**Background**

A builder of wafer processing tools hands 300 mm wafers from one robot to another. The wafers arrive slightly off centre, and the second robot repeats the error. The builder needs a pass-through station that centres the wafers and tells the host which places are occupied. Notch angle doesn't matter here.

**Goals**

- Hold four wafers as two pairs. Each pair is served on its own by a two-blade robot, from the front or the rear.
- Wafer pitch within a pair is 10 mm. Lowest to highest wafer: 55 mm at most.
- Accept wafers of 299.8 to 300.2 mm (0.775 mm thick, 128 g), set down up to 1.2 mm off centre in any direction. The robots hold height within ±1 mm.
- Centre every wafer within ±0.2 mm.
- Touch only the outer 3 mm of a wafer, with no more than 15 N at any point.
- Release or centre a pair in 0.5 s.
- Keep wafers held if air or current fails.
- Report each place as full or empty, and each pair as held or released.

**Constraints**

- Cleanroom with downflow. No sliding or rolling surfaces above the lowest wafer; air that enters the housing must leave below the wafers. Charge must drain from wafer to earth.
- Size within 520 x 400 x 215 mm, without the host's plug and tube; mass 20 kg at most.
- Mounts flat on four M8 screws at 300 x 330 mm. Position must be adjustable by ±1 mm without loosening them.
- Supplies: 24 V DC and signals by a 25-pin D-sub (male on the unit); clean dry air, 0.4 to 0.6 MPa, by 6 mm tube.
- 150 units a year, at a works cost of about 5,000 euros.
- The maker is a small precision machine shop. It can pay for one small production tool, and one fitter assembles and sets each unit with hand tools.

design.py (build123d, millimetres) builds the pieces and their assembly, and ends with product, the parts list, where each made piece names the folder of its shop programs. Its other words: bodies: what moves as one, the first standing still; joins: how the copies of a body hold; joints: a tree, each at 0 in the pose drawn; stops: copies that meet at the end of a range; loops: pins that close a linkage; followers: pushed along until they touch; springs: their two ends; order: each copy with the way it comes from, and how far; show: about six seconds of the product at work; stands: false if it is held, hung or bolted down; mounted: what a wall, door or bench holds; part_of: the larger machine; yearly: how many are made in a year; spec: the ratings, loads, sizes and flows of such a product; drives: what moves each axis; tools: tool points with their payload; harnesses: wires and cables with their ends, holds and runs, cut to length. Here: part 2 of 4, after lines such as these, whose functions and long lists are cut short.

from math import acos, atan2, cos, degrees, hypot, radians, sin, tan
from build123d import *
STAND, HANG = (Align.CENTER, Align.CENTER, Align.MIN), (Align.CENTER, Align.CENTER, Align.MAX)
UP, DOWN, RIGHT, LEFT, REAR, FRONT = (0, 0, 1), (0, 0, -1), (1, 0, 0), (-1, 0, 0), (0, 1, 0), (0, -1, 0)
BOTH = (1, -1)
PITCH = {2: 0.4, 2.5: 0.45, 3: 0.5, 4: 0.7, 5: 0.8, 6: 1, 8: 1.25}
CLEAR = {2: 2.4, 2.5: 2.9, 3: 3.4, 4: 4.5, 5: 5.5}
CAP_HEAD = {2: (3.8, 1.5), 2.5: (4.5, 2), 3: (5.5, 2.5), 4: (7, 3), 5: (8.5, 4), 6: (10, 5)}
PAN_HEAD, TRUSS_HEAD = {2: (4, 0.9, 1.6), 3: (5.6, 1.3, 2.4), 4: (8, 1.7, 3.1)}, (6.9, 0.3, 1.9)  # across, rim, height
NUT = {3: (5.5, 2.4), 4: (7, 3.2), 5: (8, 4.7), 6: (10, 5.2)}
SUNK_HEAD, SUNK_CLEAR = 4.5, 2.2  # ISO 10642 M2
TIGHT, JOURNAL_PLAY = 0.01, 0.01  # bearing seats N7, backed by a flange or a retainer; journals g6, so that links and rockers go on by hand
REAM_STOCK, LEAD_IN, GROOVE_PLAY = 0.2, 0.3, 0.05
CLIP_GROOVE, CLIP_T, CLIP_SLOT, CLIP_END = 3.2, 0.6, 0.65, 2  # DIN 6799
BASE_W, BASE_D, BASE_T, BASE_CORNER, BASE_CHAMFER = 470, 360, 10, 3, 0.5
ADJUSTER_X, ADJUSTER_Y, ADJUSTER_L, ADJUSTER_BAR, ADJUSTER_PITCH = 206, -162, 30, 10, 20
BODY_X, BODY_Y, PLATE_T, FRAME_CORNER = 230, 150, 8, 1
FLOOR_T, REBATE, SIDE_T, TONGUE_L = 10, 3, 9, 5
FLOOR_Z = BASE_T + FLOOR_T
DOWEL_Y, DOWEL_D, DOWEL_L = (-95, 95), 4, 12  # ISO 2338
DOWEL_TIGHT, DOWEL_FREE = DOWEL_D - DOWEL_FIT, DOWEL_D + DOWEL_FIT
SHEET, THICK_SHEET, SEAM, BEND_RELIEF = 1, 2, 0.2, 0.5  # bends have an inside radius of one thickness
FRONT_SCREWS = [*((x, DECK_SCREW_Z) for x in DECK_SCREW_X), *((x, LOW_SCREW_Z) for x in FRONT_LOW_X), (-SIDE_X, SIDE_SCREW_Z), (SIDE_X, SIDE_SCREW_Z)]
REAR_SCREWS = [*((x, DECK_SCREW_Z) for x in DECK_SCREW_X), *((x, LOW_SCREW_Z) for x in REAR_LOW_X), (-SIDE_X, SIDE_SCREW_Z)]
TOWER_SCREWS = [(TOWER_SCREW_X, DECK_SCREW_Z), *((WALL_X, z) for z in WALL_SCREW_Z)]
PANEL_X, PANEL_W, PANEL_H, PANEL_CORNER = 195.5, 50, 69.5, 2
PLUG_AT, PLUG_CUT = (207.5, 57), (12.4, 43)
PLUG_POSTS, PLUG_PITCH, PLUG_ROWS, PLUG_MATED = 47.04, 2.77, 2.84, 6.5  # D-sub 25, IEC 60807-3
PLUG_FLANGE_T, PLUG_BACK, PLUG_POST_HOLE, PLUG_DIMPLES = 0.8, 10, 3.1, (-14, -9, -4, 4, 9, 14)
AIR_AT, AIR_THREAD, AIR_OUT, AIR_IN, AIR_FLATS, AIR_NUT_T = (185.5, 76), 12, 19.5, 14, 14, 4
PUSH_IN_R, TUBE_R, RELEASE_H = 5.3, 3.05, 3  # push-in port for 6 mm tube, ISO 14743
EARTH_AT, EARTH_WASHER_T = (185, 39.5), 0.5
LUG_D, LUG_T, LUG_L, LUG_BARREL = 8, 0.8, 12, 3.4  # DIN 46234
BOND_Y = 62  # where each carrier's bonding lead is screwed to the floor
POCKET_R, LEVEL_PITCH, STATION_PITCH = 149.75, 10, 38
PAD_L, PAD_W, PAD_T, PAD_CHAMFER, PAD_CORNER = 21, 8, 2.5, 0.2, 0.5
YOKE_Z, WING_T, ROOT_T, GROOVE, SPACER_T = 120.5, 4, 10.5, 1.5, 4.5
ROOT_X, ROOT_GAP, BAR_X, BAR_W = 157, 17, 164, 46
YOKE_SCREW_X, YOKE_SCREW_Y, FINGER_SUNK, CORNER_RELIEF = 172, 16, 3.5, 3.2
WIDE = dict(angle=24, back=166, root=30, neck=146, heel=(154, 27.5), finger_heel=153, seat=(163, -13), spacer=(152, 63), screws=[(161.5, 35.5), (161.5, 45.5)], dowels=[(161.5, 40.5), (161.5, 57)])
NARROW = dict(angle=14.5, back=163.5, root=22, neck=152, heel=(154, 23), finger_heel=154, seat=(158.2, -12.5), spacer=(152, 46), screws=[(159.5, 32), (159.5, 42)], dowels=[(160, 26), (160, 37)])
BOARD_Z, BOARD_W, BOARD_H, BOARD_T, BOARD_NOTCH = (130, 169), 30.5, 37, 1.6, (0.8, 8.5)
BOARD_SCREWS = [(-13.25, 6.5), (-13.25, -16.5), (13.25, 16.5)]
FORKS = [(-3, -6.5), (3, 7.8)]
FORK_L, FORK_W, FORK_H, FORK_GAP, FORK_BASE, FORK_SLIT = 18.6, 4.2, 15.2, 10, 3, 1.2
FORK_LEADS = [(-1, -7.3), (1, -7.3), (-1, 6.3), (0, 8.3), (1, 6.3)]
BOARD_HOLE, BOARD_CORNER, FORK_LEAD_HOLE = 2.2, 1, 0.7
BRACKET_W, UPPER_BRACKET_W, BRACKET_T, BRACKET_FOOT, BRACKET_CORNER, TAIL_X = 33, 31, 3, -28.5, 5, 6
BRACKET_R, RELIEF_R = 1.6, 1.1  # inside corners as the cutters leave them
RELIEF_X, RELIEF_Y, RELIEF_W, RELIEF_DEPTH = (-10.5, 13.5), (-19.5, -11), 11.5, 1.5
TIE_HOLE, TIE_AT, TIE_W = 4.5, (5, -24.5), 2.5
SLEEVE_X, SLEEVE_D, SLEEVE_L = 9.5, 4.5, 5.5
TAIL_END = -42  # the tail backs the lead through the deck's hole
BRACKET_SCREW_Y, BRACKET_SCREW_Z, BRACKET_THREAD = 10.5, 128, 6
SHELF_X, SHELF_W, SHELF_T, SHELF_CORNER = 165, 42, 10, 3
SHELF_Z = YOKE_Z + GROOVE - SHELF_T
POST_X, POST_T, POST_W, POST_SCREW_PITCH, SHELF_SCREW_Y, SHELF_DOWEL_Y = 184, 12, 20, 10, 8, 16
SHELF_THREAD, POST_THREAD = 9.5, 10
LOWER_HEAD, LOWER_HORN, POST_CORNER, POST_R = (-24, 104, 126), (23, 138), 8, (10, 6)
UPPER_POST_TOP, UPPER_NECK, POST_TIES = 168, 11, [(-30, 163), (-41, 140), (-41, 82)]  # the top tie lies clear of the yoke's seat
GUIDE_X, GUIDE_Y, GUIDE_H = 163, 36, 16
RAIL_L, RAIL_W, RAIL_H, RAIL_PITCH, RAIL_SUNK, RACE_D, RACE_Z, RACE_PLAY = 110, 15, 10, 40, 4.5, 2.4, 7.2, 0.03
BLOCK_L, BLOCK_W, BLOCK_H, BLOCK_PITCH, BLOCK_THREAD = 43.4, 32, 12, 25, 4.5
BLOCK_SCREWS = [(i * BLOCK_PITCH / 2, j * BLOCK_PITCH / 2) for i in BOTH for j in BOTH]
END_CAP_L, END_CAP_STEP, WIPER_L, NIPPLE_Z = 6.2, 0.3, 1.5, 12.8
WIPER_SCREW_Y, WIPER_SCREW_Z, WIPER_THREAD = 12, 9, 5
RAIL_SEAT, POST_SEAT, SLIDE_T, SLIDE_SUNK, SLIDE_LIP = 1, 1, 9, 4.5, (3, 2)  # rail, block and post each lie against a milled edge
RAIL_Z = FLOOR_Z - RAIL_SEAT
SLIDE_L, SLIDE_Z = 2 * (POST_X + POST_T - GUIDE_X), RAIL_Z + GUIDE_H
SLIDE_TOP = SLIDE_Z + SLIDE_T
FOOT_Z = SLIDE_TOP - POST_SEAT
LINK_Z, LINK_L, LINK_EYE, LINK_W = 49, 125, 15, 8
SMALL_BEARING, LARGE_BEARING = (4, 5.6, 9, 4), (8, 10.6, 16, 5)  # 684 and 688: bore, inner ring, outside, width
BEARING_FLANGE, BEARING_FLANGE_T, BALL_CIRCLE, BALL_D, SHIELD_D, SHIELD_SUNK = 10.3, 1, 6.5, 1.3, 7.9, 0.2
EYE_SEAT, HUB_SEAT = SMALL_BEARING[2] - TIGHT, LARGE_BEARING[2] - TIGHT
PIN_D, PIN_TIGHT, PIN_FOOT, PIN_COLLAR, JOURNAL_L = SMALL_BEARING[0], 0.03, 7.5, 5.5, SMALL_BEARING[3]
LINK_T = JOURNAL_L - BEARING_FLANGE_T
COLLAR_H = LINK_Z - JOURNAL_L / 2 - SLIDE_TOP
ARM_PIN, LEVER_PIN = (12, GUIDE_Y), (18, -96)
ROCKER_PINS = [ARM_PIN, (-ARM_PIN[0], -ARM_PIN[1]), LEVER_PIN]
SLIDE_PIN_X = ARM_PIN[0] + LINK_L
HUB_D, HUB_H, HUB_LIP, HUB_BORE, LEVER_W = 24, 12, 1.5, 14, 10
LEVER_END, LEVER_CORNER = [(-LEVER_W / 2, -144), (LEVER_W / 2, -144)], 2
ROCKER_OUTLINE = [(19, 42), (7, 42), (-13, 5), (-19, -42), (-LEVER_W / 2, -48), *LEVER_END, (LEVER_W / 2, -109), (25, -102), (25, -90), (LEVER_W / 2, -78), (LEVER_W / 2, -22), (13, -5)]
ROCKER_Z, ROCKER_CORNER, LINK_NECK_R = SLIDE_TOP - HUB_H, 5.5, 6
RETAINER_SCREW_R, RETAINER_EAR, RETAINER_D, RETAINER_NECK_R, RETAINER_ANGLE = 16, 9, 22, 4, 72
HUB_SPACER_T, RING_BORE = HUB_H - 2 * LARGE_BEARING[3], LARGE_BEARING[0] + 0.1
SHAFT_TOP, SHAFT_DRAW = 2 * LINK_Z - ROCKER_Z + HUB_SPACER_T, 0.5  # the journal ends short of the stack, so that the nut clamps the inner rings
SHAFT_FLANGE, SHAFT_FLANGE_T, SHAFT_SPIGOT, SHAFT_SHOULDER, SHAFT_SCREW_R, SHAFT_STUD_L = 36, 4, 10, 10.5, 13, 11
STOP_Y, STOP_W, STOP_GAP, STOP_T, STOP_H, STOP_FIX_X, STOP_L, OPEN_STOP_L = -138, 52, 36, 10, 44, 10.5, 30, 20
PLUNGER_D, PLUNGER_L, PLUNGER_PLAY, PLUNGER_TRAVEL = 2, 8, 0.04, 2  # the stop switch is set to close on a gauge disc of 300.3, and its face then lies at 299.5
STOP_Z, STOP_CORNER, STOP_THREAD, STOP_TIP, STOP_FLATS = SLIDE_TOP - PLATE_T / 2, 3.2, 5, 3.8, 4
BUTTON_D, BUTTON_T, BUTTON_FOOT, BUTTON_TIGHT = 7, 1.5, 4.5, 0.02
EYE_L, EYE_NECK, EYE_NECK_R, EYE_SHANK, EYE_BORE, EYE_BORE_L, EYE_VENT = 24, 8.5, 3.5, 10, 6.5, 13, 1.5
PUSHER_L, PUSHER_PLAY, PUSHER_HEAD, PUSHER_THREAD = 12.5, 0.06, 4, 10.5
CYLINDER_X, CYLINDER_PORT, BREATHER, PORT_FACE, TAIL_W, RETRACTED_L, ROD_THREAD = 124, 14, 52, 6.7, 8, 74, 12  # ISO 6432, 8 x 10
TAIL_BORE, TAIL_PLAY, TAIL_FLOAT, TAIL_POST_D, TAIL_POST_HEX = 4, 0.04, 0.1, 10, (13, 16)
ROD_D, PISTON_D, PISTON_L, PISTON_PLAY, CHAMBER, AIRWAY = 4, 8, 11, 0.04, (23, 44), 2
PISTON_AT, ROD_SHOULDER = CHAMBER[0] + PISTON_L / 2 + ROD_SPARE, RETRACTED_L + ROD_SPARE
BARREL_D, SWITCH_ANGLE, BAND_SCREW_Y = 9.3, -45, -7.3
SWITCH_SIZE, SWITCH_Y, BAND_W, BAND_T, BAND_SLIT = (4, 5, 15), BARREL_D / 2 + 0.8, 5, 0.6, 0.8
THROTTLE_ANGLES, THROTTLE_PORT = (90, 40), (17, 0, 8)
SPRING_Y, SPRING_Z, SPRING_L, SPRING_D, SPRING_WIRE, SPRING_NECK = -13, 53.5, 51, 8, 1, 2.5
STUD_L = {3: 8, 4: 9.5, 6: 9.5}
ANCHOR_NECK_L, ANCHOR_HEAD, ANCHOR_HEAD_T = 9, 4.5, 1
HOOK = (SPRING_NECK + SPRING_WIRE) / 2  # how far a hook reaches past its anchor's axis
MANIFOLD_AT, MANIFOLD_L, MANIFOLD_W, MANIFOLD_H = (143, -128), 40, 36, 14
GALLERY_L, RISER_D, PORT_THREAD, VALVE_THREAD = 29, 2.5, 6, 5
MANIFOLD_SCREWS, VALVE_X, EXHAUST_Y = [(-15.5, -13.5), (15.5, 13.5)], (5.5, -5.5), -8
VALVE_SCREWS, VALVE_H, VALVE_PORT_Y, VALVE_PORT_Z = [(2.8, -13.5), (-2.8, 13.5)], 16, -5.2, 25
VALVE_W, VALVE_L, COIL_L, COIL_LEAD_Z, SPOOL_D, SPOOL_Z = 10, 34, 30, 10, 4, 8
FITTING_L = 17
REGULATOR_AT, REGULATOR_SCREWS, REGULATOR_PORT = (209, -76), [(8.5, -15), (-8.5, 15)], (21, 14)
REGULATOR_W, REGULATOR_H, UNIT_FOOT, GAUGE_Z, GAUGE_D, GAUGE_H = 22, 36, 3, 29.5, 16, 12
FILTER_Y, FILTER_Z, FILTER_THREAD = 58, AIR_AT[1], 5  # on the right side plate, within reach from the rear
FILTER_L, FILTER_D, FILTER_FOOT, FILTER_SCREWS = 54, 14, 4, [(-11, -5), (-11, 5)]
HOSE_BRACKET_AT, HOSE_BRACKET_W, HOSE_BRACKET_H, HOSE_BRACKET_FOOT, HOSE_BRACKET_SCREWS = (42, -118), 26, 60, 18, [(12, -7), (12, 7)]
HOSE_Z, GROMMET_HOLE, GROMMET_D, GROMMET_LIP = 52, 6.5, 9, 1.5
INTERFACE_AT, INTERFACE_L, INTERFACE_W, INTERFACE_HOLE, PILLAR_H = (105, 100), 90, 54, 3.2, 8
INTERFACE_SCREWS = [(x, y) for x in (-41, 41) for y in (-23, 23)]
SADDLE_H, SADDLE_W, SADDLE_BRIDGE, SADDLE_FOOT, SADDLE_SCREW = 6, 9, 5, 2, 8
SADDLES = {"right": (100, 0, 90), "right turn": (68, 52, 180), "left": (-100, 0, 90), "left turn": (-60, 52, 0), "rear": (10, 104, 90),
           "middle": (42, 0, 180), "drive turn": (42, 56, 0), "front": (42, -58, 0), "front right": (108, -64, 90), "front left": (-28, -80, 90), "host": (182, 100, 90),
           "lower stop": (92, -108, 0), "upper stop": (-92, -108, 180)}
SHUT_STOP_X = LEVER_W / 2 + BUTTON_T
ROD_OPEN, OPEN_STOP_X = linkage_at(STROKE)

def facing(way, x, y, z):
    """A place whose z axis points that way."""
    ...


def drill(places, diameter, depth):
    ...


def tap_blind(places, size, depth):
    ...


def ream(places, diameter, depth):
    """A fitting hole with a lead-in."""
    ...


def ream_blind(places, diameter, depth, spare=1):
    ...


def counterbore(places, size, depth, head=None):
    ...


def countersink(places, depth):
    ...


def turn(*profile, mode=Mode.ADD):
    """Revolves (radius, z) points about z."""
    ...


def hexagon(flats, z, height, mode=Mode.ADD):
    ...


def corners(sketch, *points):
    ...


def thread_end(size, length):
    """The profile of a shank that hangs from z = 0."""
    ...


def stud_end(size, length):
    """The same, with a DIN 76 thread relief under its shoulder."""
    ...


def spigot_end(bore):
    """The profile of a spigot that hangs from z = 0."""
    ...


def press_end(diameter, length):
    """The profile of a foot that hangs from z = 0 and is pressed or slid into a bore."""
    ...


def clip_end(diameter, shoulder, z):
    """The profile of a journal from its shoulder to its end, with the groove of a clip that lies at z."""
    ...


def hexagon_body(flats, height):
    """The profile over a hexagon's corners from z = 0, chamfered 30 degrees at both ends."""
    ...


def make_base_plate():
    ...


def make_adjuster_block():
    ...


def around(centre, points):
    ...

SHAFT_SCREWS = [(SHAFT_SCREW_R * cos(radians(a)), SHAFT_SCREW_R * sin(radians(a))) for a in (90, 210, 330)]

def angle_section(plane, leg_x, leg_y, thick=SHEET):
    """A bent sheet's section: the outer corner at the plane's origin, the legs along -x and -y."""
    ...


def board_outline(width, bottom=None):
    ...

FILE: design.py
def sensor_bracket(points, screw_y, ties=()):
    with BuildPart() as bracket:
        with BuildSketch() as outline:
            Polygon(*points, align=None)
            fillet(corners(outline, BOARD_NOTCH, *([(TAIL_X, BRACKET_FOOT)] if ties else [])), BRACKET_R)
        extrude(amount=BRACKET_T)
        with BuildSketch(Plane.XY.offset(BRACKET_T)) as relief:  # clears the solder joints
            (left, right), (low, high), half = RELIEF_X, RELIEF_Y, RELIEF_W / 2
            Polygon((left, low), (right, low), (right, high), (half, high), (half, BOARD_H), (-half, BOARD_H), (-half, high), (left, high), align=None)
            fillet(relief.vertices(), RELIEF_R)
        extrude(amount=-RELIEF_DEPTH, mode=Mode.SUBTRACT)
        drill([(x, y, BRACKET_T) for x, y in BOARD_SCREWS], 2, BRACKET_T)  # M2
        countersink([(k * BRACKET_SCREW_Y, screw_y, BRACKET_T) for k in BOTH], BRACKET_T)
        for (x, y), diameter in ties:
            drill([(x, y, BRACKET_T)], diameter, BRACKET_T)
    return bracket.part


def make_lower_sensor_bracket():
    half = BRACKET_W / 2
    bottom = [(-half, BRACKET_FOOT + BRACKET_CORNER), (BRACKET_CORNER - half, BRACKET_FOOT), (TAIL_X, BRACKET_FOOT), (TAIL_X, TAIL_END), (half, TAIL_END)]
    return sensor_bracket(board_outline(BRACKET_W, bottom), BRACKET_SCREW_Z - BOARD_Z[0], [(TIE_AT, TIE_HOLE)])


def make_upper_sensor_bracket():
    return sensor_bracket(board_outline(UPPER_BRACKET_W), BOARD_Z[1] - BRACKET_SCREW_Z - STATION_PITCH)


def make_sensor_board():
    with BuildPart() as board:
        with BuildSketch() as outline:
            Polygon(*board_outline(BOARD_W), align=None)
            fillet(corners(outline, BOARD_NOTCH), BOARD_CORNER)
        extrude(amount=BOARD_T)
        drill([(x, y, BOARD_T) for x, y in BOARD_SCREWS], BOARD_HOLE, BOARD_T)
        drill([(x, y, BOARD_T) for fork in FORKS for x, y in around(fork, FORK_LEADS)], FORK_LEAD_HOLE, BOARD_T)
    return board.part


# Carriers


def make_shelf():
    length = POST_X - SHELF_X
    with BuildPart() as shelf:
        Box(length, SHELF_W, SHELF_T, align=(Align.MIN, Align.CENTER, Align.MIN))
        chamfer(shelf.edges().filter_by(Axis.Z).group_by(Axis.X)[0], SHELF_CORNER)
        drill([(YOKE_SCREW_X - SHELF_X, j * YOKE_SCREW_Y, SHELF_T) for j in BOTH], 3, SHELF_T)  # M3
        tap_blind([facing(RIGHT, length, j * SHELF_SCREW_Y, SHELF_T / 2) for j in BOTH], 4, SHELF_THREAD)
        ream_blind([facing(RIGHT, length, j * SHELF_DOWEL_Y, SHELF_T / 2) for j in BOTH], DOWEL_TIGHT, DOWEL_L / 2)
    return shelf.part


def post(station, head, inside, ties=()):
    """A leg on the slide plate and a head behind the window. Head and holes are given as (y, z) in the machine."""
    way, shelf = BOTH[station], SHELF_Z + SHELF_T / 2 + station * STATION_PITCH
    with BuildPart() as part:
        with BuildSketch(Plane((0, -way * GUIDE_Y, -FOOT_Z), x_dir=REAR, z_dir=RIGHT)) as outline:
            Polygon((way * (GUIDE_Y - POST_W / 2), FOOT_Z), (way * (GUIDE_Y + POST_W / 2), FOOT_Z), *head, align=None)
            fillet(corners(outline, *inside), POST_R[station])
            with Locations(*[(j * SHELF_SCREW_Y, shelf) for j in BOTH], *ties):
                Circle(CLEAR[4] / 2, mode=Mode.SUBTRACT)
        extrude(amount=POST_T / 2, both=True)
        ream([facing(LEFT, -POST_T / 2, j * SHELF_DOWEL_Y - way * GUIDE_Y, shelf - FOOT_Z) for j in BOTH], DOWEL_FREE, POST_T)
        tap_blind([facing(DOWN, 0, j * POST_SCREW_PITCH / 2, 0) for j in BOTH], 4, POST_THREAD)
    return part.part


def make_lower_post():
    inner, outer = GUIDE_Y - POST_W / 2, GUIDE_Y + POST_W / 2
    (far, under, top), (horn, horn_top) = LOWER_HEAD, LOWER_HORN
    return post(0, [(outer, horn_top - POST_CORNER), (outer - POST_CORNER, horn_top), (horn, horn_top), (horn, top), (far, top), (far, under), (inner, under)], [(horn, top), (inner, under)])


def make_upper_post():
    outer, under = -POST_W / 2 - GUIDE_Y, SHELF_Z + STATION_PITCH
    inner = outer + UPPER_NECK
    return post(1, [(outer, UPPER_POST_TOP - POST_CORNER), (outer + POST_CORNER, UPPER_POST_TOP), (SHELF_W / 2, UPPER_POST_TOP), (SHELF_W / 2, under), (inner, under)], [(inner, under)], POST_TIES)


def make_slide_plate():
    lip_w, lip_h = SLIDE_LIP
    with BuildPart() as plate:
        Box(SLIDE_L, BLOCK_W + 2 * lip_w, SLIDE_T, align=STAND)
        with Locations((0, -(BLOCK_W + lip_w) / 2, 0)):
            Box(SLIDE_L, lip_w, lip_h, align=HANG)
        with Locations(((SLIDE_L - POST_T) / 2, 0, SLIDE_T)):
            Box(POST_T, 2 * BLOCK_W, POST_SEAT, align=HANG, mode=Mode.SUBTRACT)
        counterbore([(x, y, SLIDE_T) for x, y in BLOCK_SCREWS], 3, SLIDE_T, SLIDE_SUNK)
        counterbore([facing(DOWN, (SLIDE_L - POST_T) / 2, j * POST_SCREW_PITCH / 2, 0) for j in BOTH], 4, SLIDE_T)
        ream([(SLIDE_PIN_X - GUIDE_X, 0, SLIDE_T)], PIN_D, SLIDE_T)
        drill([(SLIDE_PIN_X - GUIDE_X, SPRING_Y, SLIDE_T)], 3, SLIDE_T)  # M3
        drill([(0, 0, SLIDE_T)], 4, SLIDE_T)  # M4, for the bonding lead
    return plate.part


# Linkage


RETAINER_SCREWS = [(k * RETAINER_SCREW_R * cos(radians(RETAINER_ANGLE)), k * RETAINER_SCREW_R * sin(radians(RETAINER_ANGLE))) for k in BOTH]


def make_rocker():
    """Both bearings and the ring between them lie in one bore, between the lip at z = 0 and the retainer."""
    with BuildPart() as rocker:
        with BuildSketch(Plane.XY.offset(HUB_H)) as outline:
            Polygon(*ROCKER_OUTLINE, align=None)
            fillet(outline.vertices().sort_by(Axis.Y)[2:], ROCKER_CORNER)
            fillet(corners(outline, *LEVER_END), LEVER_CORNER)
        extrude(amount=-PLATE_T)
        with Locations((0, 0, HUB_H)):
            Cylinder(HUB_D / 2, HUB_H + HUB_LIP, align=HANG)
        drill([(0, 0, HUB_H)], HUB_BORE, HUB_H + HUB_LIP)
        ream([(0, 0, HUB_H)], HUB_SEAT, HUB_H)
        ream([(x, y, HUB_H) for x, y in ROCKER_PINS], PIN_D, PLATE_T)
        drill([(x, y, HUB_H) for x, y in RETAINER_SCREWS], 3, PLATE_T)  # M3
        ream([facing((i, 0, 0), i * LEVER_W / 2, STOP_Y, STOP_Z - ROCKER_Z) for i in BOTH], PIN_D, LEVER_W / 2)
    return rocker.part


def make_bearing_retainer():
    with BuildPart() as retainer:
        with BuildSketch() as outline:
            Circle(RETAINER_D / 2)
            SlotCenterToCenter(2 * RETAINER_SCREW_R, RETAINER_EAR)
            fillet(corners(outline, *[(i * RETAINER_D / 2, j * RETAINER_EAR / 2) for i in BOTH for j in BOTH]), RETAINER_NECK_R)
            Circle(HUB_BORE / 2, mode=Mode.SUBTRACT)
            with PolarLocations(RETAINER_SCREW_R, 2):
                Circle(CLEAR[3] / 2, mode=Mode.SUBTRACT)
        extrude(amount=SHEET)
    return retainer.part


def make_stop_button(stock=0):
    """Takes a stop screw's blows, so that the stroke stays as set. Before grinding, its foot has that stock a side."""
    head = BUTTON_D / 2
    with BuildPart() as button:
        turn(*press_end(PIN_D + BUTTON_TIGHT + 2 * stock, BUTTON_FOOT), (head, 0), (head, BUTTON_T - LEAD_IN), (head - LEAD_IN, BUTTON_T), (0, BUTTON_T))
    return button.part


def make_rocker_shaft():
    flange, shoulder, journal = SHAFT_FLANGE / 2, SHAFT_SHOULDER / 2, (LARGE_BEARING[0] - JOURNAL_PLAY) / 2
    low, high = ROCKER_Z - FLOOR_Z, SHAFT_TOP - FLOOR_Z - SHAFT_DRAW
    with BuildPart() as shaft:
        stud = [(radius, high - z) for radius, z in reversed(stud_end(6, SHAFT_STUD_L))]  # M6
        turn(*spigot_end(SHAFT_SPIGOT), (flange, 0), (flange, SHAFT_FLANGE_T), (shoulder, SHAFT_FLANGE_T), (shoulder, low), (journal, low), (journal, high - LEAD_IN), (journal - LEAD_IN, high), *stud)
        drill([(x, y, SHAFT_FLANGE_T) for x, y in SHAFT_SCREWS], CLEAR[4], SHAFT_FLANGE_T)
    return shaft.part


def ring(bore, outside, height):
    with BuildPart() as part:
        Cylinder(outside / 2, height, align=STAND)
        drill([(0, 0, height)], bore, height)
    return part.part


def make_rocker_sleeve():
    return ring(RING_BORE, SHAFT_SHOULDER, 2 * (LINK_Z - SLIDE_TOP))


def make_hub_spacer():
    return ring(RING_BORE, SHAFT_SHOULDER, HUB_SPACER_T)


def make_outer_spacer():
    return ring(HUB_BORE, LARGE_BEARING[2] - 0.1, HUB_SPACER_T)


def make_link():
    with BuildPart() as link:
        with BuildSketch() as outline:
            Rectangle(LINK_L, LINK_W)
            with Locations(*[(i * LINK_L / 2, 0) for i in BOTH]):
                Circle(LINK_EYE / 2)
            fillet(outline.vertices().filter_by(lambda v: abs(v.Y) > 1), LINK_NECK_R)
        extrude(amount=LINK_T)
        ream([facing(DOWN, i * LINK_L / 2, 0, 0) for i in BOTH], EYE_SEAT, LINK_T)
    return link.part


def make_link_pin():
    with BuildPart() as pin:
        turn(*press_end(PIN_D + PIN_TIGHT, PIN_FOOT), (PIN_COLLAR / 2, 0), (PIN_COLLAR / 2, COLLAR_H), *clip_end(PIN_D - JOURNAL_PLAY, COLLAR_H, COLLAR_H + JOURNAL_L))
    return pin.part


def make_rod_eye():
    """The pusher slides in the greased, vented bore of its shank."""
    with BuildPart() as eye:
        with BuildSketch(Plane.XY.offset(JOURNAL_L / 2)) as outline:
            Circle(LINK_EYE / 2)
            Rectangle(EYE_L, EYE_SHANK, align=(Align.MIN, Align.CENTER))
            fillet(corners(outline, (LINK_EYE / 2, EYE_SHANK / 2), (LINK_EYE / 2, -EYE_SHANK / 2)), EYE_NECK_R)
        extrude(amount=-LINK_T)
        with Locations((EYE_L, 0, 0)):
            Box(EYE_L - EYE_NECK, EYE_SHANK, EYE_SHANK, align=(Align.MAX, Align.CENTER, Align.CENTER))
        ream([facing(DOWN, 0, 0, JOURNAL_L / 2 - LINK_T)], EYE_SEAT, LINK_T)
        ream_blind([facing(RIGHT, EYE_L, 0, 0)], EYE_BORE, EYE_BORE_L)
        drill([facing(DOWN, EYE_L - PUSHER_L, 0, -EYE_SHANK / 2)], EYE_VENT, EYE_SHANK / 2)
    return eye.part


def make_pusher():
    """Screwed on the rod. Its shoulder at z = 0 pushes the rod eye and can't pull it, so that the cylinder opens the fingers but never closes them."""
    with BuildPart() as pusher:
        turn(*press_end(EYE_BORE - PUSHER_PLAY, PUSHER_L), *hexagon_body(EYE_SHANK, PUSHER_HEAD), (0, PUSHER_HEAD))
        hexagon(EYE_SHANK, -PUSHER_L, PUSHER_L + PUSHER_HEAD, Mode.INTERSECT)
        tap_blind([(0, 0, PUSHER_HEAD)], ROD_D, PUSHER_THREAD)
    return pusher.part


def hexagon_post(size, flats, height, *head):
    """Turned from hexagon bar: a stud below z = 0, the hexagon, and that profile above it."""
    with BuildPart() as part:
        turn(*stud_end(size, STUD_L[size]), *hexagon_body(flats, height), *head)
        hexagon(flats, -STUD_L[size], STUD_L[size] + head[-1][1], Mode.INTERSECT)
    return part.part


def make_cylinder_post():
    (flats, height), seat = TAIL_POST_HEX, LINK_Z - TAIL_W / 2 - FLOOR_Z
    return hexagon_post(6, flats, height, (TAIL_POST_D / 2, height), (TAIL_POST_D / 2, seat), *clip_end(TAIL_BORE - TAIL_PLAY, seat, seat + TAIL_W + TAIL_FLOAT))


def spring_anchor(size, height):
    """A stud with a neck for the spring's hook at that height."""
    neck, head, low, high = SPRING_NECK / 2, ANCHOR_HEAD / 2, height - ANCHOR_NECK_L / 2, height + ANCHOR_NECK_L / 2
    return hexagon_post(size, NUT[size][0], low, (neck, low), (neck, high), (head, high), (head, high + ANCHOR_HEAD_T), (0, high + ANCHOR_HEAD_T))


def make_spring_post():
    return spring_anchor(4, SPRING_Z - FLOOR_Z)


def make_spring_peg():
    return spring_anchor(3, SPRING_Z - SLIDE_TOP)


def make_closing_spring():
    """The room that its coils and hooks take"""
    return ring(SPRING_D - 2 * SPRING_WIRE, SPRING_D, SPRING_L + 2 * HOOK)


def make_stop_block():
    with BuildPart() as block:
        with BuildSketch(Plane.XZ):
            Rectangle(STOP_W, STOP_H, align=(Align.CENTER, Align.MIN))
            with Locations((0, STOP_H)):
                RectangleRounded(STOP_GAP, 2 * (STOP_H - PLATE_T), STOP_CORNER, mode=Mode.SUBTRACT)
        extrude(amount=STOP_T / 2, both=True)
        drill([(i * STOP_FIX_X, 0, PLATE_T) for i in BOTH], CLEAR[4], PLATE_T)
        drill([facing(RIGHT, STOP_W / 2, 0, z - FLOOR_Z) for z in (STOP_Z, 2 * LINK_Z - STOP_Z)], STOP_THREAD, STOP_W)  # M5
    return block.part


# Air and electrics


def make_manifold():
    """One supply gallery from the right, with a riser to both valves. Each valve exhausts straight down, through the floor."""
    mouth = facing(RIGHT, MANIFOLD_L / 2, 0, MANIFOLD_H / 2)
    with BuildPart() as block:
        Box(MANIFOLD_L, MANIFOLD_W, MANIFOLD_H, align=STAND)
        drill([mouth], 5 - PITCH[5], GALLERY_L)
        drill([mouth], 5, PORT_THREAD)  # M5
        tap_blind([facing(DOWN, x, EXHAUST_Y, 0) for x in VALVE_X], 5, PORT_THREAD)
        drill([(x, y, MANIFOLD_H) for x in VALVE_X for y in (0, EXHAUST_Y)], RISER_D, MANIFOLD_H / 2)
        tap_blind([(x + dx, y, MANIFOLD_H) for x in VALVE_X for dx, y in VALVE_SCREWS], 2, VALVE_THREAD)
        drill([(x, y, MANIFOLD_H) for x, y in MANIFOLD_SCREWS], CLEAR[3], MANIFOLD_H)
    return block.part


def make_hose_bracket():
    """Carries the upper cylinder's hose past the rockers."""
    with BuildPart() as bracket:
        extrude(angle_section(Plane((0, 0, 0), x_dir=LEFT, z_dir=FRONT), HOSE_BRACKET_FOOT, HOSE_BRACKET_H, THICK_SHEET), HOSE_BRACKET_W / 2, both=True)
        chamfer(bracket.edges().filter_by(Axis.X).group_by(Axis.Z)[-1], PANEL_CORNER)
        drill([facing(LEFT, 0, 0, HOSE_Z)], GROMMET_HOLE, THICK_SHEET)
        drill([(x, y, THICK_SHEET) for x, y in HOSE_BRACKET_SCREWS], CLEAR[3], THICK_SHEET)
    return bracket.part


def make_interface_board():
    with BuildPart() as board:
        Box(INTERFACE_L, INTERFACE_W, BOARD_T, align=STAND)
        drill([(x, y, BOARD_T) for x, y in INTERFACE_SCREWS], INTERFACE_HOLE, BOARD_T)
    return board.part


# Bought units


def make_guide_rail():
    with BuildPart() as rail:
        Box(RAIL_L, RAIL_W, RAIL_H, align=STAND)
        drill([facing(RIGHT, RAIL_L / 2, j * RAIL_W / 2, RACE_Z) for j in BOTH], RACE_D, RAIL_L)
        counterbore([(k * RAIL_PITCH, 0, RAIL_H) for k in (-1, 0, 1)], 3, RAIL_H, RAIL_SUNK)
    return rail.part


def straddle(length, step, play):
    """A length of the guide block's section, a step smaller outside and with that play round the rail."""
    with Locations((0, 0, GUIDE_H - step)):
        Box(length, BLOCK_W - 2 * step, BLOCK_H - step, align=HANG)
    Box(length, RAIL_W + 2 * play, RAIL_H + play, align=STAND, mode=Mode.SUBTRACT)
    with Locations(*[facing(RIGHT, 0, j * RAIL_W / 2, RACE_Z) for j in BOTH]):
        Cylinder(RACE_D / 2 - play, length)


def wiper_screws(x):
    """The two screws in the end face at x."""
    return [facing(RIGHT if x > 0 else LEFT, x, j * WIPER_SCREW_Y, WIPER_SCREW_Z) for j in BOTH]


def make_guide_block():
    with BuildPart() as block:
        straddle(BLOCK_L, 0, RACE_PLAY)
        drill([(x, y, GUIDE_H) for x, y in BLOCK_SCREWS], 3, BLOCK_THREAD)  # M3
        drill(wiper_screws(BLOCK_L / 2) + wiper_screws(-BLOCK_L / 2), 2, WIPER_THREAD)  # M2
    return block.part


def make_guide_end_cap():
    """Turns the balls back, and leads the grease to them."""
    with BuildPart() as cap:
        straddle(END_CAP_L, END_CAP_STEP, END_CAP_STEP)
        drill([facing(RIGHT, END_CAP_L / 2, 0, NIPPLE_Z)], 3, END_CAP_L / 2)  # M3
        drill(wiper_screws(END_CAP_L / 2), CLEAR[2], END_CAP_L)
    return cap.part


def make_guide_wiper():
    with BuildPart() as wiper:
        straddle(WIPER_L, END_CAP_STEP, RACE_PLAY)
        drill([facing(RIGHT, WIPER_L / 2, 0, NIPPLE_Z)], CLEAR[3], WIPER_L)
        drill(wiper_screws(WIPER_L / 2), CLEAR[2], WIPER_L)
    return wiper.part


def make_grease_nipple():
    with BuildPart() as nipple:
        turn(*thread_end(3, 4), (1.1, 0), (1.1, 2.6), (1.6, 3.2), (1.6, 3.8), (1, 4.5), (0, 4.5))
        hexagon(4, 0, 1.8)
        drill([(0, 0, 4.5)], 1, 8.5)
    return nipple.part

def make_cylinder_body():
    """Along z from the tail's eye; the port and the spring chamber's breather face -y."""
    with BuildPart() as body:
        turn((0, -6), (6, -6), (6, 6), (7.5, 6), (7.5, 22), (BARREL_D / 2, 22), (BARREL_D / 2, 46), (7.5, 46), (7.5, 58), (6, 58), (6, 70), (0, 70))
        drill([(0, 0, 70)], ROD_D + PISTON_PLAY, 70 - CHAMBER[1])
        drill([(0, 0, CHAMBER[1])], PISTON_D, CHAMBER[1] - CHAMBER[0])
        drill([(0, 0, BREATHER + AIRWAY)], ROD_D + 1, BREATHER + AIRWAY - CHAMBER[1])
        drill([(0, 0, CHAMBER[0])], AIRWAY + 1, CHAMBER[0] + AIRWAY - CYLINDER_PORT)
        with Locations(*[(i * TAIL_W, 0, 0) for i in BOTH]):
            Box(TAIL_W, 15, 12, mode=Mode.SUBTRACT)
        drill([facing(RIGHT, TAIL_W / 2, 0, 0)], TAIL_BORE, TAIL_W)
        with Locations(port := facing(FRONT, 0, -PORT_FACE, CYLINDER_PORT)):
            Cylinder(5, 2, align=STAND, mode=Mode.SUBTRACT)
        drill([port], 5, 4)
        drill([port, facing(FRONT, 0, -7.5, BREATHER)], AIRWAY, PORT_FACE)
    return body.part


def make_cylinder_rod():
    tip = ROD_SHOULDER + ROD_THREAD
    with BuildPart() as rod:
        turn((0, PISTON_AT), (ROD_D / 2, PISTON_AT), (ROD_D / 2, tip - 0.5), (ROD_D / 2 - 0.5, tip), (0, tip))
        with Locations((0, 0, PISTON_AT)):
            Cylinder((PISTON_D - PISTON_PLAY) / 2, PISTON_L)
    return rod.part


BAND_SCREW = facing(RIGHT, BAND_W / 2, BAND_SCREW_Y, 0)


def make_cylinder_switch():
    with BuildPart() as switch:
        Cylinder(BARREL_D / 2 + BAND_T, BAND_W)
        with Locations((0, SWITCH_Y, 0)):
            Box(*SWITCH_SIZE, align=(Align.CENTER, Align.MIN, Align.CENTER))
            Box(SWITCH_SIZE[0], 2, BAND_W)
        with Locations((0, BAND_SCREW_Y + BAND_T, 0)):
            Box(BAND_W, BAND_W + BAND_T, BAND_W)
            Box(BAND_SLIT, BAND_W + BAND_T, BAND_W, mode=Mode.SUBTRACT)
        Cylinder(BARREL_D / 2, BAND_W, mode=Mode.SUBTRACT)
        drill([BAND_SCREW], 2, BAND_W)  # M2
        drill([BAND_SCREW], 2.3, BAND_W / 2)
    return switch.part


def make_stop_switch():
    """A stop screw whose plunger reports the fingers shut on a wafer. The rocker reaches its face only when the station is empty."""
    with BuildPart() as switch:
        turn(*thread_end(STOP_THREAD, STOP_L), (0, 0))
        with Locations(*[(i * STOP_FLATS, 0, 0) for i in BOTH]):
            Box(STOP_FLATS, STOP_THREAD, STOP_FLATS, align=HANG, mode=Mode.SUBTRACT)
        drill([facing(DOWN, 0, 0, -STOP_L)], PLUNGER_D + PLUNGER_PLAY, PLUNGER_L)
    return switch.part


def make_stop_plunger():
    with BuildPart() as plunger:
        turn(*press_end(PLUNGER_D, PLUNGER_L), (0, 0))
    return plunger.part


def make_throttle():
    with BuildPart() as throttle:
        turn(*thread_end(5, 3.2), (2.5, 3), (4.5, 3), (4.5, 13), (1.5, 13), (1.5, 19), (3, 19), (3, 23), (0, 23))
        hexagon(8, 0, 3)
        hexagon(7, 13, 2)
        with Locations(port := facing(RIGHT, *THROTTLE_PORT)):
            Cylinder(4.2, THROTTLE_PORT[0], align=HANG)
        drill([port], RISER_D, THROTTLE_PORT[0])
        drill([facing(DOWN, 0, 0, -3.2)], AIRWAY, 12)
    return throttle.part


def make_solenoid_valve():
    """At rest: the supply is shut, and the outlet is open to the exhaust."""
    with BuildPart() as valve:
        Box(VALVE_W, VALVE_L, VALVE_H, align=STAND)
        with Locations((0, (VALVE_L + COIL_L) / 2, 1)):
            Box(VALVE_W, COIL_L, VALVE_H + 1, align=STAND)
        with Locations((0, VALVE_PORT_Y, 0)):
            Cylinder(4.3, VALVE_PORT_Z, align=STAND)
        drill([(0, VALVE_PORT_Y, VALVE_PORT_Z)], RISER_D, VALVE_PORT_Z - SPOOL_Z)
        drill([facing(DOWN, 0, y, 0) for y in (0, EXHAUST_Y)], RISER_D, SPOOL_Z - 1)
        drill([facing(REAR, 0, VALVE_PORT_Y + 1, SPOOL_Z)], SPOOL_D, VALVE_PORT_Y - EXHAUST_Y + 2)
        drill([(x, y, VALVE_H) for x, y in VALVE_SCREWS], 2.2, VALVE_H)
    return valve.part


def make_regulator():
    (reach, height), top = REGULATOR_PORT, REGULATOR_H
    with BuildPart() as regulator:
        Box(REGULATOR_W + 1, 38, UNIT_FOOT, align=STAND)
        Box(REGULATOR_W, REGULATOR_W, top, align=STAND)
        turn((0, top), (9, top), (9, top + 9), (3, top + 9), (3, top + 12), (8, top + 12), (8, top + 21), (7, top + 22), (0, top + 22))
        with Locations(facing(REAR, 0, 0, height)):
            Cylinder(PUSH_IN_R, 2 * reach)
            Cylinder(2, 2 * reach, mode=Mode.SUBTRACT)
        drill([facing(FRONT, 0, -REGULATOR_W / 2, GAUGE_Z)], 5, PORT_THREAD + 1)  # M5
        drill([(0, PORT_THREAD - REGULATOR_W / 2, GAUGE_Z)], AIRWAY, GAUGE_Z - height)
        drill([(x, y, UNIT_FOOT) for x, y in REGULATOR_SCREWS], CLEAR[3], UNIT_FOOT)
    return regulator.part


def make_pressure_gauge():
    rim, dial = GAUGE_D / 2, GAUGE_H - 1
    with BuildPart() as gauge:
        turn(*thread_end(5, 4), (2.5, 3), (rim, 3), (rim, GAUGE_H), (rim - 1, GAUGE_H), (rim - 1, dial), (0, dial))
        hexagon(8, 0, 3)
        drill([facing(DOWN, 0, 0, -4)], AIRWAY, 9)
        with BuildSketch(Plane.XY.offset(dial)):
            with PolarLocations(rim - 2.3, 7, -135, 315):
                Rectangle(1.5, 0.4)
            Polygon((-1.5, -0.6), (rim - 3.5, 0), (-1.5, 0.6), align=None)
        extrude(amount=0.3)
    return gauge.part


def make_air_filter():
    """In line along y, on a foot."""
    height = REGULATOR_PORT[1]
    with BuildPart() as part:
        with Locations((-5, 0, 0)):
            Box(20, 18, FILTER_FOOT, align=STAND)
        Box(10, 18, height, align=STAND)
        with Locations(facing(REAR, 0, 0, height)):
            Cylinder(FILTER_D / 2, FILTER_L / 2)
            Cylinder(PUSH_IN_R, FILTER_L)
            Cylinder(FILTER_D / 2 - 2, FILTER_L / 2 - 4, mode=Mode.SUBTRACT)  # the element's chamber
            Cylinder(2, FILTER_L, mode=Mode.SUBTRACT)
        drill([(x, y, FILTER_FOOT) for x, y in FILTER_SCREWS], CLEAR[3], FILTER_FOOT)
    return part.part


def make_hose_grommet():
    with BuildPart() as grommet:
        Cylinder(GROMMET_D / 2, THICK_SHEET + 2 * GROMMET_LIP)
        fillet(grommet.edges().filter_by(GeomType.CIRCLE), 1)
        Cylinder(GROMMET_D, THICK_SHEET, mode=Mode.SUBTRACT)
        Cylinder(GROMMET_HOLE / 2, THICK_SHEET)
        Hole(2)
    return grommet.part


def make_earth_lug():
    """A crimped ring terminal. The wire leaves along y."""
    with BuildPart() as lug:
        Cylinder(LUG_D / 2, LUG_T, align=STAND)
        Box(LUG_BARREL - 1, LUG_L - 4, LUG_T, align=(Align.CENTER, Align.MIN, Align.MIN))
        with Locations(mouth := facing(REAR, 0, LUG_L, LUG_BARREL / 2 - 0.1)):
            Cylinder(LUG_BARREL / 2, 5, align=HANG)
        drill([mouth], LUG_BARREL - 2 * LUG_T, 5)
        drill([(0, 0, LUG_T)], 4.3, LUG_T)
    return lug.part


def make_supply_fitting():
    with BuildPart() as fitting:
        turn(*thread_end(5, 4), (4.9, 0), (4.9, FITTING_L), (0, FITTING_L))
        hexagon(10, 0, 8)
        Hole(RISER_D / 2)
        drill([(0, 0, FITTING_L)], 4, 13)
    return fitting.part


def make_exhaust_filter():
    with BuildPart() as part:
        turn(*thread_end(5, 4), (2.5, 3), (3.3, 3), (3.3, 14), (2.5, 15), (0, 15))
        hexagon(7, 0, 3)
        drill([facing(DOWN, 0, 0, -4)], 2.5, 17)
    return part.part


def make_bulkhead_body():
    """z = 0 is the panel's inner face."""
    mouth = AIR_OUT - RELEASE_H
    catch = mouth - 2
    with BuildPart() as body:
        turn((0, -AIR_IN), (PUSH_IN_R, -AIR_IN), (PUSH_IN_R, 0), (AIR_THREAD / 2, 0), (AIR_THREAD / 2, catch - 1), (PUSH_IN_R, catch), (PUSH_IN_R, mouth), (0, mouth))
        hexagon(AIR_FLATS, -5, 5)
        drill([(0, 0, AIR_OUT)], 4, AIR_OUT + AIR_IN)
        turn((0, 4), (TUBE_R, 4), (TUBE_R, catch - 1.5), (4, catch - 1.5), (4, catch), (3.55, catch), (3.55, AIR_OUT), (0, AIR_OUT), mode=Mode.SUBTRACT)
    return body.part


def make_bulkhead_collar():
    with BuildPart() as collar:
        turn((TUBE_R, -3.3), (3.5, -3.3), (3.9, -2), (3.53, -2), (3.53, 0), (4, 0), (4, 1.3), (PUSH_IN_R, 1.3), (PUSH_IN_R, 2.6), (4.9, RELEASE_H), (3.4, RELEASE_H), (TUBE_R, 2.6))
    return collar.part


def plug_section(grow, z):
    """The D outline of shell size B."""
    with BuildSketch(Plane.XY.offset(z)) as section:
        Trapezoid(39.9 + 2.4 * grow, 8.4 + 2 * grow, 80)
        fillet(section.vertices(), 2.6 + grow)
    return section.sketch


def make_plug_shell():
    with BuildPart() as shell:
        with BuildSketch():
            RectangleRounded(53, 12.6, 1)
        extrude(amount=-PLUG_FLANGE_T)
        extrude(plug_section(0.5, -5), 11)
        extrude(plug_section(0, -5), 11, mode=Mode.SUBTRACT)
        drill([(k * PLUG_POSTS / 2, 0, 0) for k in BOTH], PLUG_POST_HOLE, PLUG_FLANGE_T)
        drill([facing((0, j, 0), x, j * 4.7, 3.5) for j in BOTH for x in PLUG_DIMPLES], 1.6, 0.25)  # earthing dimples
    return shell.part


def plug_pin(number):
    return ((7 - number) * PLUG_PITCH, -PLUG_ROWS / 2) if number <= 13 else ((19.5 - number) * PLUG_PITCH, PLUG_ROWS / 2)


def make_plug_insert():
    with BuildPart() as insert:
        extrude(plug_section(0, -PLUG_BACK), PLUG_BACK)
        drill([(*plug_pin(n), 0) for n in range(1, 26)], 1, 4)
    return insert.part


def make_plug_contact():
    with BuildPart() as contact:
        turn((0, -4), (0.5, -4), (0.5, 4.5), (0.2, 5), (0, 5))
    return contact.part


def pillar(flats, height):
    """Hexagon pillar, M3 male below and female above."""
    with BuildPart() as part:
        turn(*thread_end(3, 6), *hexagon_body(flats, height), (0, height))
        hexagon(flats, -6, 6 + height, Mode.INTERSECT)
        drill([(0, 0, height)], 3, height - 1)
    return part.part


def make_fork_sensor():
    with BuildPart() as fork:
        Box(FORK_W, FORK_L, FORK_H, align=STAND)
        with Locations((0, 0, FORK_BASE)):
            Box(FORK_W, FORK_GAP, FORK_H, align=STAND, mode=Mode.SUBTRACT)
        with Locations(*[(0, j * across / 2, FORK_H) for j in BOTH for across in (FORK_GAP, FORK_L)]):  # the beam's slits, and grooves behind them
            Box(FORK_SLIT, FORK_SLIT, FORK_H / 4, align=HANG, mode=Mode.SUBTRACT)
        with Locations(*FORK_LEADS):
            Cylinder(0.25, BOARD_T + 0.7, align=HANG)
    return fork.part


def make_lead_tie():
    """Drawn tight round the lower sensor bracket's edge and the lead's sleeve."""
    left, right, top = TIE_AT[0] + 1.85, BRACKET_W / 2, BRACKET_T + SLEEVE_D
    with BuildPart() as strap:
        with BuildSketch(Plane.XZ):
            loop = Polygon((left, 0), (right, 0), (right, BRACKET_T), (SLEEVE_X + 1.2, top), (SLEEVE_X - 1.2, top), (left, top - 1.7), align=None)
            offset(amount=0.8)
            add(loop, mode=Mode.SUBTRACT)
        extrude(amount=TIE_W / 2, both=True)
        with Locations((right - 1.5, 0, top)):
            Box(4.6, 4.6, 3.8, align=HANG)
            Box(1.6, TIE_W, 1.5, align=HANG, mode=Mode.SUBTRACT)
    return strap.part


def make_tie_saddle():
    """The bundle runs along y over the bridge at the origin."""
    with BuildPart() as saddle:
        with Locations((-SADDLE_SCREW / 2, 0, 0)):
            Box(SADDLE_SCREW + 7, SADDLE_W, SADDLE_FOOT, align=STAND)
        Box(SADDLE_BRIDGE, SADDLE_W, SADDLE_H, align=STAND)
        with Locations((0, 0, SADDLE_FOOT)):
            Box(SADDLE_BRIDGE, 4, 2, align=STAND, mode=Mode.SUBTRACT)
        drill([(-SADDLE_SCREW, 0, SADDLE_FOOT)], 3.2, SADDLE_FOOT)
    return saddle.part


# Standard parts


def cap_screw(size, length):
    head, key = CAP_HEAD[size]
    with BuildPart() as screw:
        turn(*thread_end(size, length), (head / 2, 0), (head / 2, 0.9 * size), (head / 2 - 0.08 * size, size), (0, size))
        hexagon(key, 0.45 * size, size, Mode.SUBTRACT)
    return screw.part


def cross_screw(size, length, head, rim, height):
    with BuildPart() as screw:
        with BuildSketch(Plane.XZ):
            with BuildLine():
                Polyline((0, height), *thread_end(size, length), (head / 2, 0), (head / 2, rim))
                TangentArc((0, height), (head / 2, rim), tangent=(1, 0))
            make_face()
        revolve(axis=Axis.Z)
        for plane in (Plane.XZ, Plane.YZ):
            with BuildSketch(plane):
                Polygon((-0.2 * size, 0.3), (0.2 * size, 0.3), (0.55 * size, height), (-0.55 * size, height), align=None)
            extrude(amount=0.13 * size, both=True, mode=Mode.SUBTRACT)
    return screw.part


def button_screw(size, length, head, rim, height, key):
    crown = (0.6 * key, height)
    with BuildPart() as screw:
        with BuildSketch(Plane.XZ):
            with BuildLine():
                Polyline(crown, (0, height), *thread_end(size, length), (head / 2, 0), (head / 2, rim))
                RadiusArc(crown, (head / 2, rim), size)
            make_face()
        revolve(axis=Axis.Z)
        hexagon(key, 0.4 * height, height, Mode.SUBTRACT)
    return screw.part


def sunk_screw(length):
    with BuildPart() as screw:
        turn(*thread_end(2, length)[:3], (1, 1 - SUNK_HEAD / 2), (SUNK_HEAD / 2, 0), (0, 0))
        hexagon(1.3, -0.9, 1, Mode.SUBTRACT)
    return screw.part


def set_screw(size, length):
    with BuildPart() as screw:
        turn(*thread_end(size, length), (0, 0))
        hexagon(size / 2, -2.5, 2.5, Mode.SUBTRACT)
    return screw.part


def nut(size, flats, height, collar=0):
    with BuildPart() as part:
        hexagon(flats, 0, height)
        turn((0, 0), (flats / 2 - 0.1, 0), (0.6 * flats, 0.5), (0.6 * flats, height - 0.5), (flats / 2 - 0.1, height), (0, height), mode=Mode.INTERSECT)
        if collar:
            Cylinder(flats / 2 - 0.3, height + collar, align=STAND)
        drill([(0, 0, height + collar)], size, height + collar)
    return part.part


def dowel_pin(diameter, length):
    with BuildPart() as dowel:
        Cylinder(diameter / 2, length, align=STAND)
        chamfer(dowel.edges().filter_by(GeomType.CIRCLE), diameter / 10)
    return dowel.part


def make_toothed_washer():
    with BuildPart() as washer:
        with BuildSketch():
            Circle(4.4)
            Circle(2.15, mode=Mode.SUBTRACT)
            with PolarLocations(4.4, 10):
                Rectangle(2, 1, mode=Mode.SUBTRACT)
        extrude(amount=EARTH_WASHER_T)
    return washer.part


def make_e_clip():
    with BuildPart() as clip:
        with BuildSketch():
            Circle(3.5)
            Circle(CLIP_GROOVE / 2, mode=Mode.SUBTRACT)
            Rectangle(4, 2.7, align=(Align.MIN, Align.CENTER), mode=Mode.SUBTRACT)
        extrude(amount=CLIP_T)
    return clip.part


def inner_ring(bearing):
    bore, outside, _, width = bearing
    with BuildPart() as part:
        add(ring(bore, outside, width))
        chamfer(part.edges().filter_by(GeomType.CIRCLE).group_by(SortBy.RADIUS)[0], 0.2)
    return part.part


def outer_ring(bearing):
    """With the room that its balls and shields take"""
    return ring(bearing[1] + 0.3, bearing[2], bearing[3])


def make_pin_bearing_inner():
    with BuildPart() as part:
        add(inner_ring(SMALL_BEARING))
        with Locations((0, 0, JOURNAL_L / 2)):
            Torus(BALL_CIRCLE / 2, BALL_D / 2 + 0.02, mode=Mode.SUBTRACT)
    return part.part


def make_pin_bearing_outer():
    """With its flange and its row of balls. The shields lie sunk, clear of the clip."""
    with BuildPart() as part:
        add([outer_ring(SMALL_BEARING), ring(BALL_CIRCLE, BEARING_FLANGE, BEARING_FLANGE_T)])
        with Locations((0, 0, JOURNAL_L / 2)):
            Torus(BALL_CIRCLE / 2, BALL_D / 2)
        drill([facing(DOWN, 0, 0, 0), facing(UP, 0, 0, JOURNAL_L)], SHIELD_D, SHIELD_SUNK)
    return part.part


# Places. The left side is the right side turned about the wafer's axis; the upper linkage is the lower one turned over.
SIDES = [Rot(0, 0, 0), Rot(0, 0, 180)]
HANDS = [WIDE, NARROW]
LINKAGES = [Pos(0, 0, 0), Pos(0, 0, 2 * LINK_Z) * Rot(0, 180, 0)]
CARRIERS = [(station, side) for station in (0, 1) for side in (0, 1)]
GUIDES = [SIDES[side] * Pos(GUIDE_X, BOTH[station] * GUIDE_Y, 0) for station, side in CARRIERS]
BLOCK_ENDS = [guide * end * Pos(BLOCK_L / 2, 0, RAIL_Z) for guide in GUIDES for end in SIDES]
STACKS = [SIDES[side] * Pos(0, 0, station * STATION_PITCH) for station, side in CARRIERS]
FINGER_Z = YOKE_Z + WING_T + SPACER_T
PADS = [stack * Rot(0, 0, j * HANDS[side]["angle"]) * Pos(POCKET_R, 0, YOKE_Z + WING_T - PAD_T + level * LEVEL_PITCH) for stack, (_, side) in zip(STACKS, CARRIERS) for level in (0, 1) for j in BOTH]
BRACKETS = [SIDES[side] * Plane((BAR_X, 0, BOARD_Z[station]), x_dir=FRONT, z_dir=LEFT).location * Rot(0, 0, 180 * station) for station, side in CARRIERS]
BOARDS = [bracket * Pos(0, 0, BRACKET_T) for bracket in BRACKETS]
PINS = [linkage * Pos(x, y, SLIDE_TOP) for linkage in LINKAGES for x, y in ROCKER_PINS] + [guide * Pos(SLIDE_PIN_X - GUIDE_X, 0, SLIDE_TOP) for guide in GUIDES]
PIN_BEARINGS = [Pos(pin.position.X, pin.position.Y, LINK_Z - JOURNAL_L / 2) for pin in PINS]
HUB_BEARINGS = [linkage * Pos(0, 0, z) for linkage in LINKAGES for z in (ROCKER_Z, SLIDE_TOP - LARGE_BEARING[3])]
CYLINDERS = [linkage * facing(LEFT, CYLINDER_X, LEVER_PIN[1], LINK_Z) for linkage in LINKAGES]
PUSHERS = [linkage * facing(RIGHT, LEVER_PIN[0] + EYE_L, LEVER_PIN[1], LINK_Z) for linkage in LINKAGES]
SWITCHES = [cylinder * Pos(0, 0, PISTON_AT + ROD_OPEN) * Rot(0, 0, SWITCH_ANGLE) for cylinder in CYLINDERS]
STOP_SWITCHES = [linkage * facing(RIGHT, SHUT_STOP_X + STOP_L, STOP_Y, STOP_Z) for linkage in LINKAGES]
THROTTLES = [Pos(i * (CYLINDER_X - CYLINDER_PORT), LEVER_PIN[1] - PORT_FACE, LINK_Z) * Rot(90, 0, 0) * Rot(0, 0, angle) for i, angle in zip(BOTH, THROTTLE_ANGLES)]
MANIFOLD = Pos(*MANIFOLD_AT, FLOOR_Z)
VALVES = [MANIFOLD * Pos(x, 0, MANIFOLD_H) for x in VALVE_X]
REGULATOR, HOSE_BRACKET = Pos(*REGULATOR_AT, FLOOR_Z), Pos(*HOSE_BRACKET_AT, FLOOR_Z) * Rot(0, 0, 180)
FILTER = facing(LEFT, BODY_X - SIDE_T, FILTER_Y, FILTER_Z)
GROMMET = HOSE_BRACKET * facing(RIGHT, THICK_SHEET / 2, 0, HOSE_Z)
INTERFACE = Pos(*INTERFACE_AT, FLOOR_Z + PILLAR_H)
MOUNTS = {name: Pos(x, y, FLOOR_Z) * Rot(0, 0, angle) for name, (x, y, angle) in SADDLES.items()}
PLUG, BULKHEAD, EARTH = (facing(REAR, x, BODY_Y - THICK_SHEET, z) for x, z in (PLUG_AT, AIR_AT, EARTH_AT))
LUG = EARTH * Rot(180, 0, 0) * Pos(0, 0, EARTH_WASHER_T)
CARRIER_LUGS = [guide * Rot(0, 0, 180 * station) * Pos(0, 0, SLIDE_TOP) for guide, (station, _) in zip(GUIDES, CARRIERS)]
FLOOR_LUGS = [lug * Pos(0, BOND_Y - GUIDE_Y, FLOOR_Z + EARTH_WASHER_T - SLIDE_TOP) for lug in CARRIER_LUGS]
COVER_SCREWS = [*[facing(FRONT, x, -BODY_Y - SHEET, z) for x, z in FRONT_SCREWS], *[facing(REAR, x, BODY_Y + SHEET, z) for x, z in REAR_SCREWS],
                *[facing((0, j, 0), i * x, j * (BODY_Y + SHEET), z) for j in (-1, 1) for i in BOTH for x, z in TOWER_SCREWS]]


def placed(piece, places):
    return [place * piece for place in places]


def level(points, z):
    return [Pos(x, y, z) for x, y in points]


if __name__ == "__main__":
    m3x6_pan, m3x8_pan = cross_screw(3, 6, *PAN_HEAD[3]), cross_screw(3, 8, *PAN_HEAD[3])
    m3x8, m3x10, m4x12, m4x16, m4x20 = cap_screw(3, 8), cap_screw(3, 10), cap_screw(4, 12), cap_screw(4, 16), cap_screw(4, 20)
    dowel, e_clip = dowel_pin(DOWEL_D, DOWEL_L), make_e_clip()

    assembly = Compound(children=[
        make_base_plate(),  # Base plate-1
        *placed(make_adjuster_block(), [Pos(i * ADJUSTER_X, ADJUSTER_Y, BASE_T) for i in BOTH]),  # Adjuster block
        *placed(cap_screw(5, 16), [Pos(i * ADJUSTER_X + j * ADJUSTER_PITCH / 2, ADJUSTER_Y, BASE_T + ADJUSTER_BAR) for i in BOTH for j in BOTH]),  # Adjuster screw
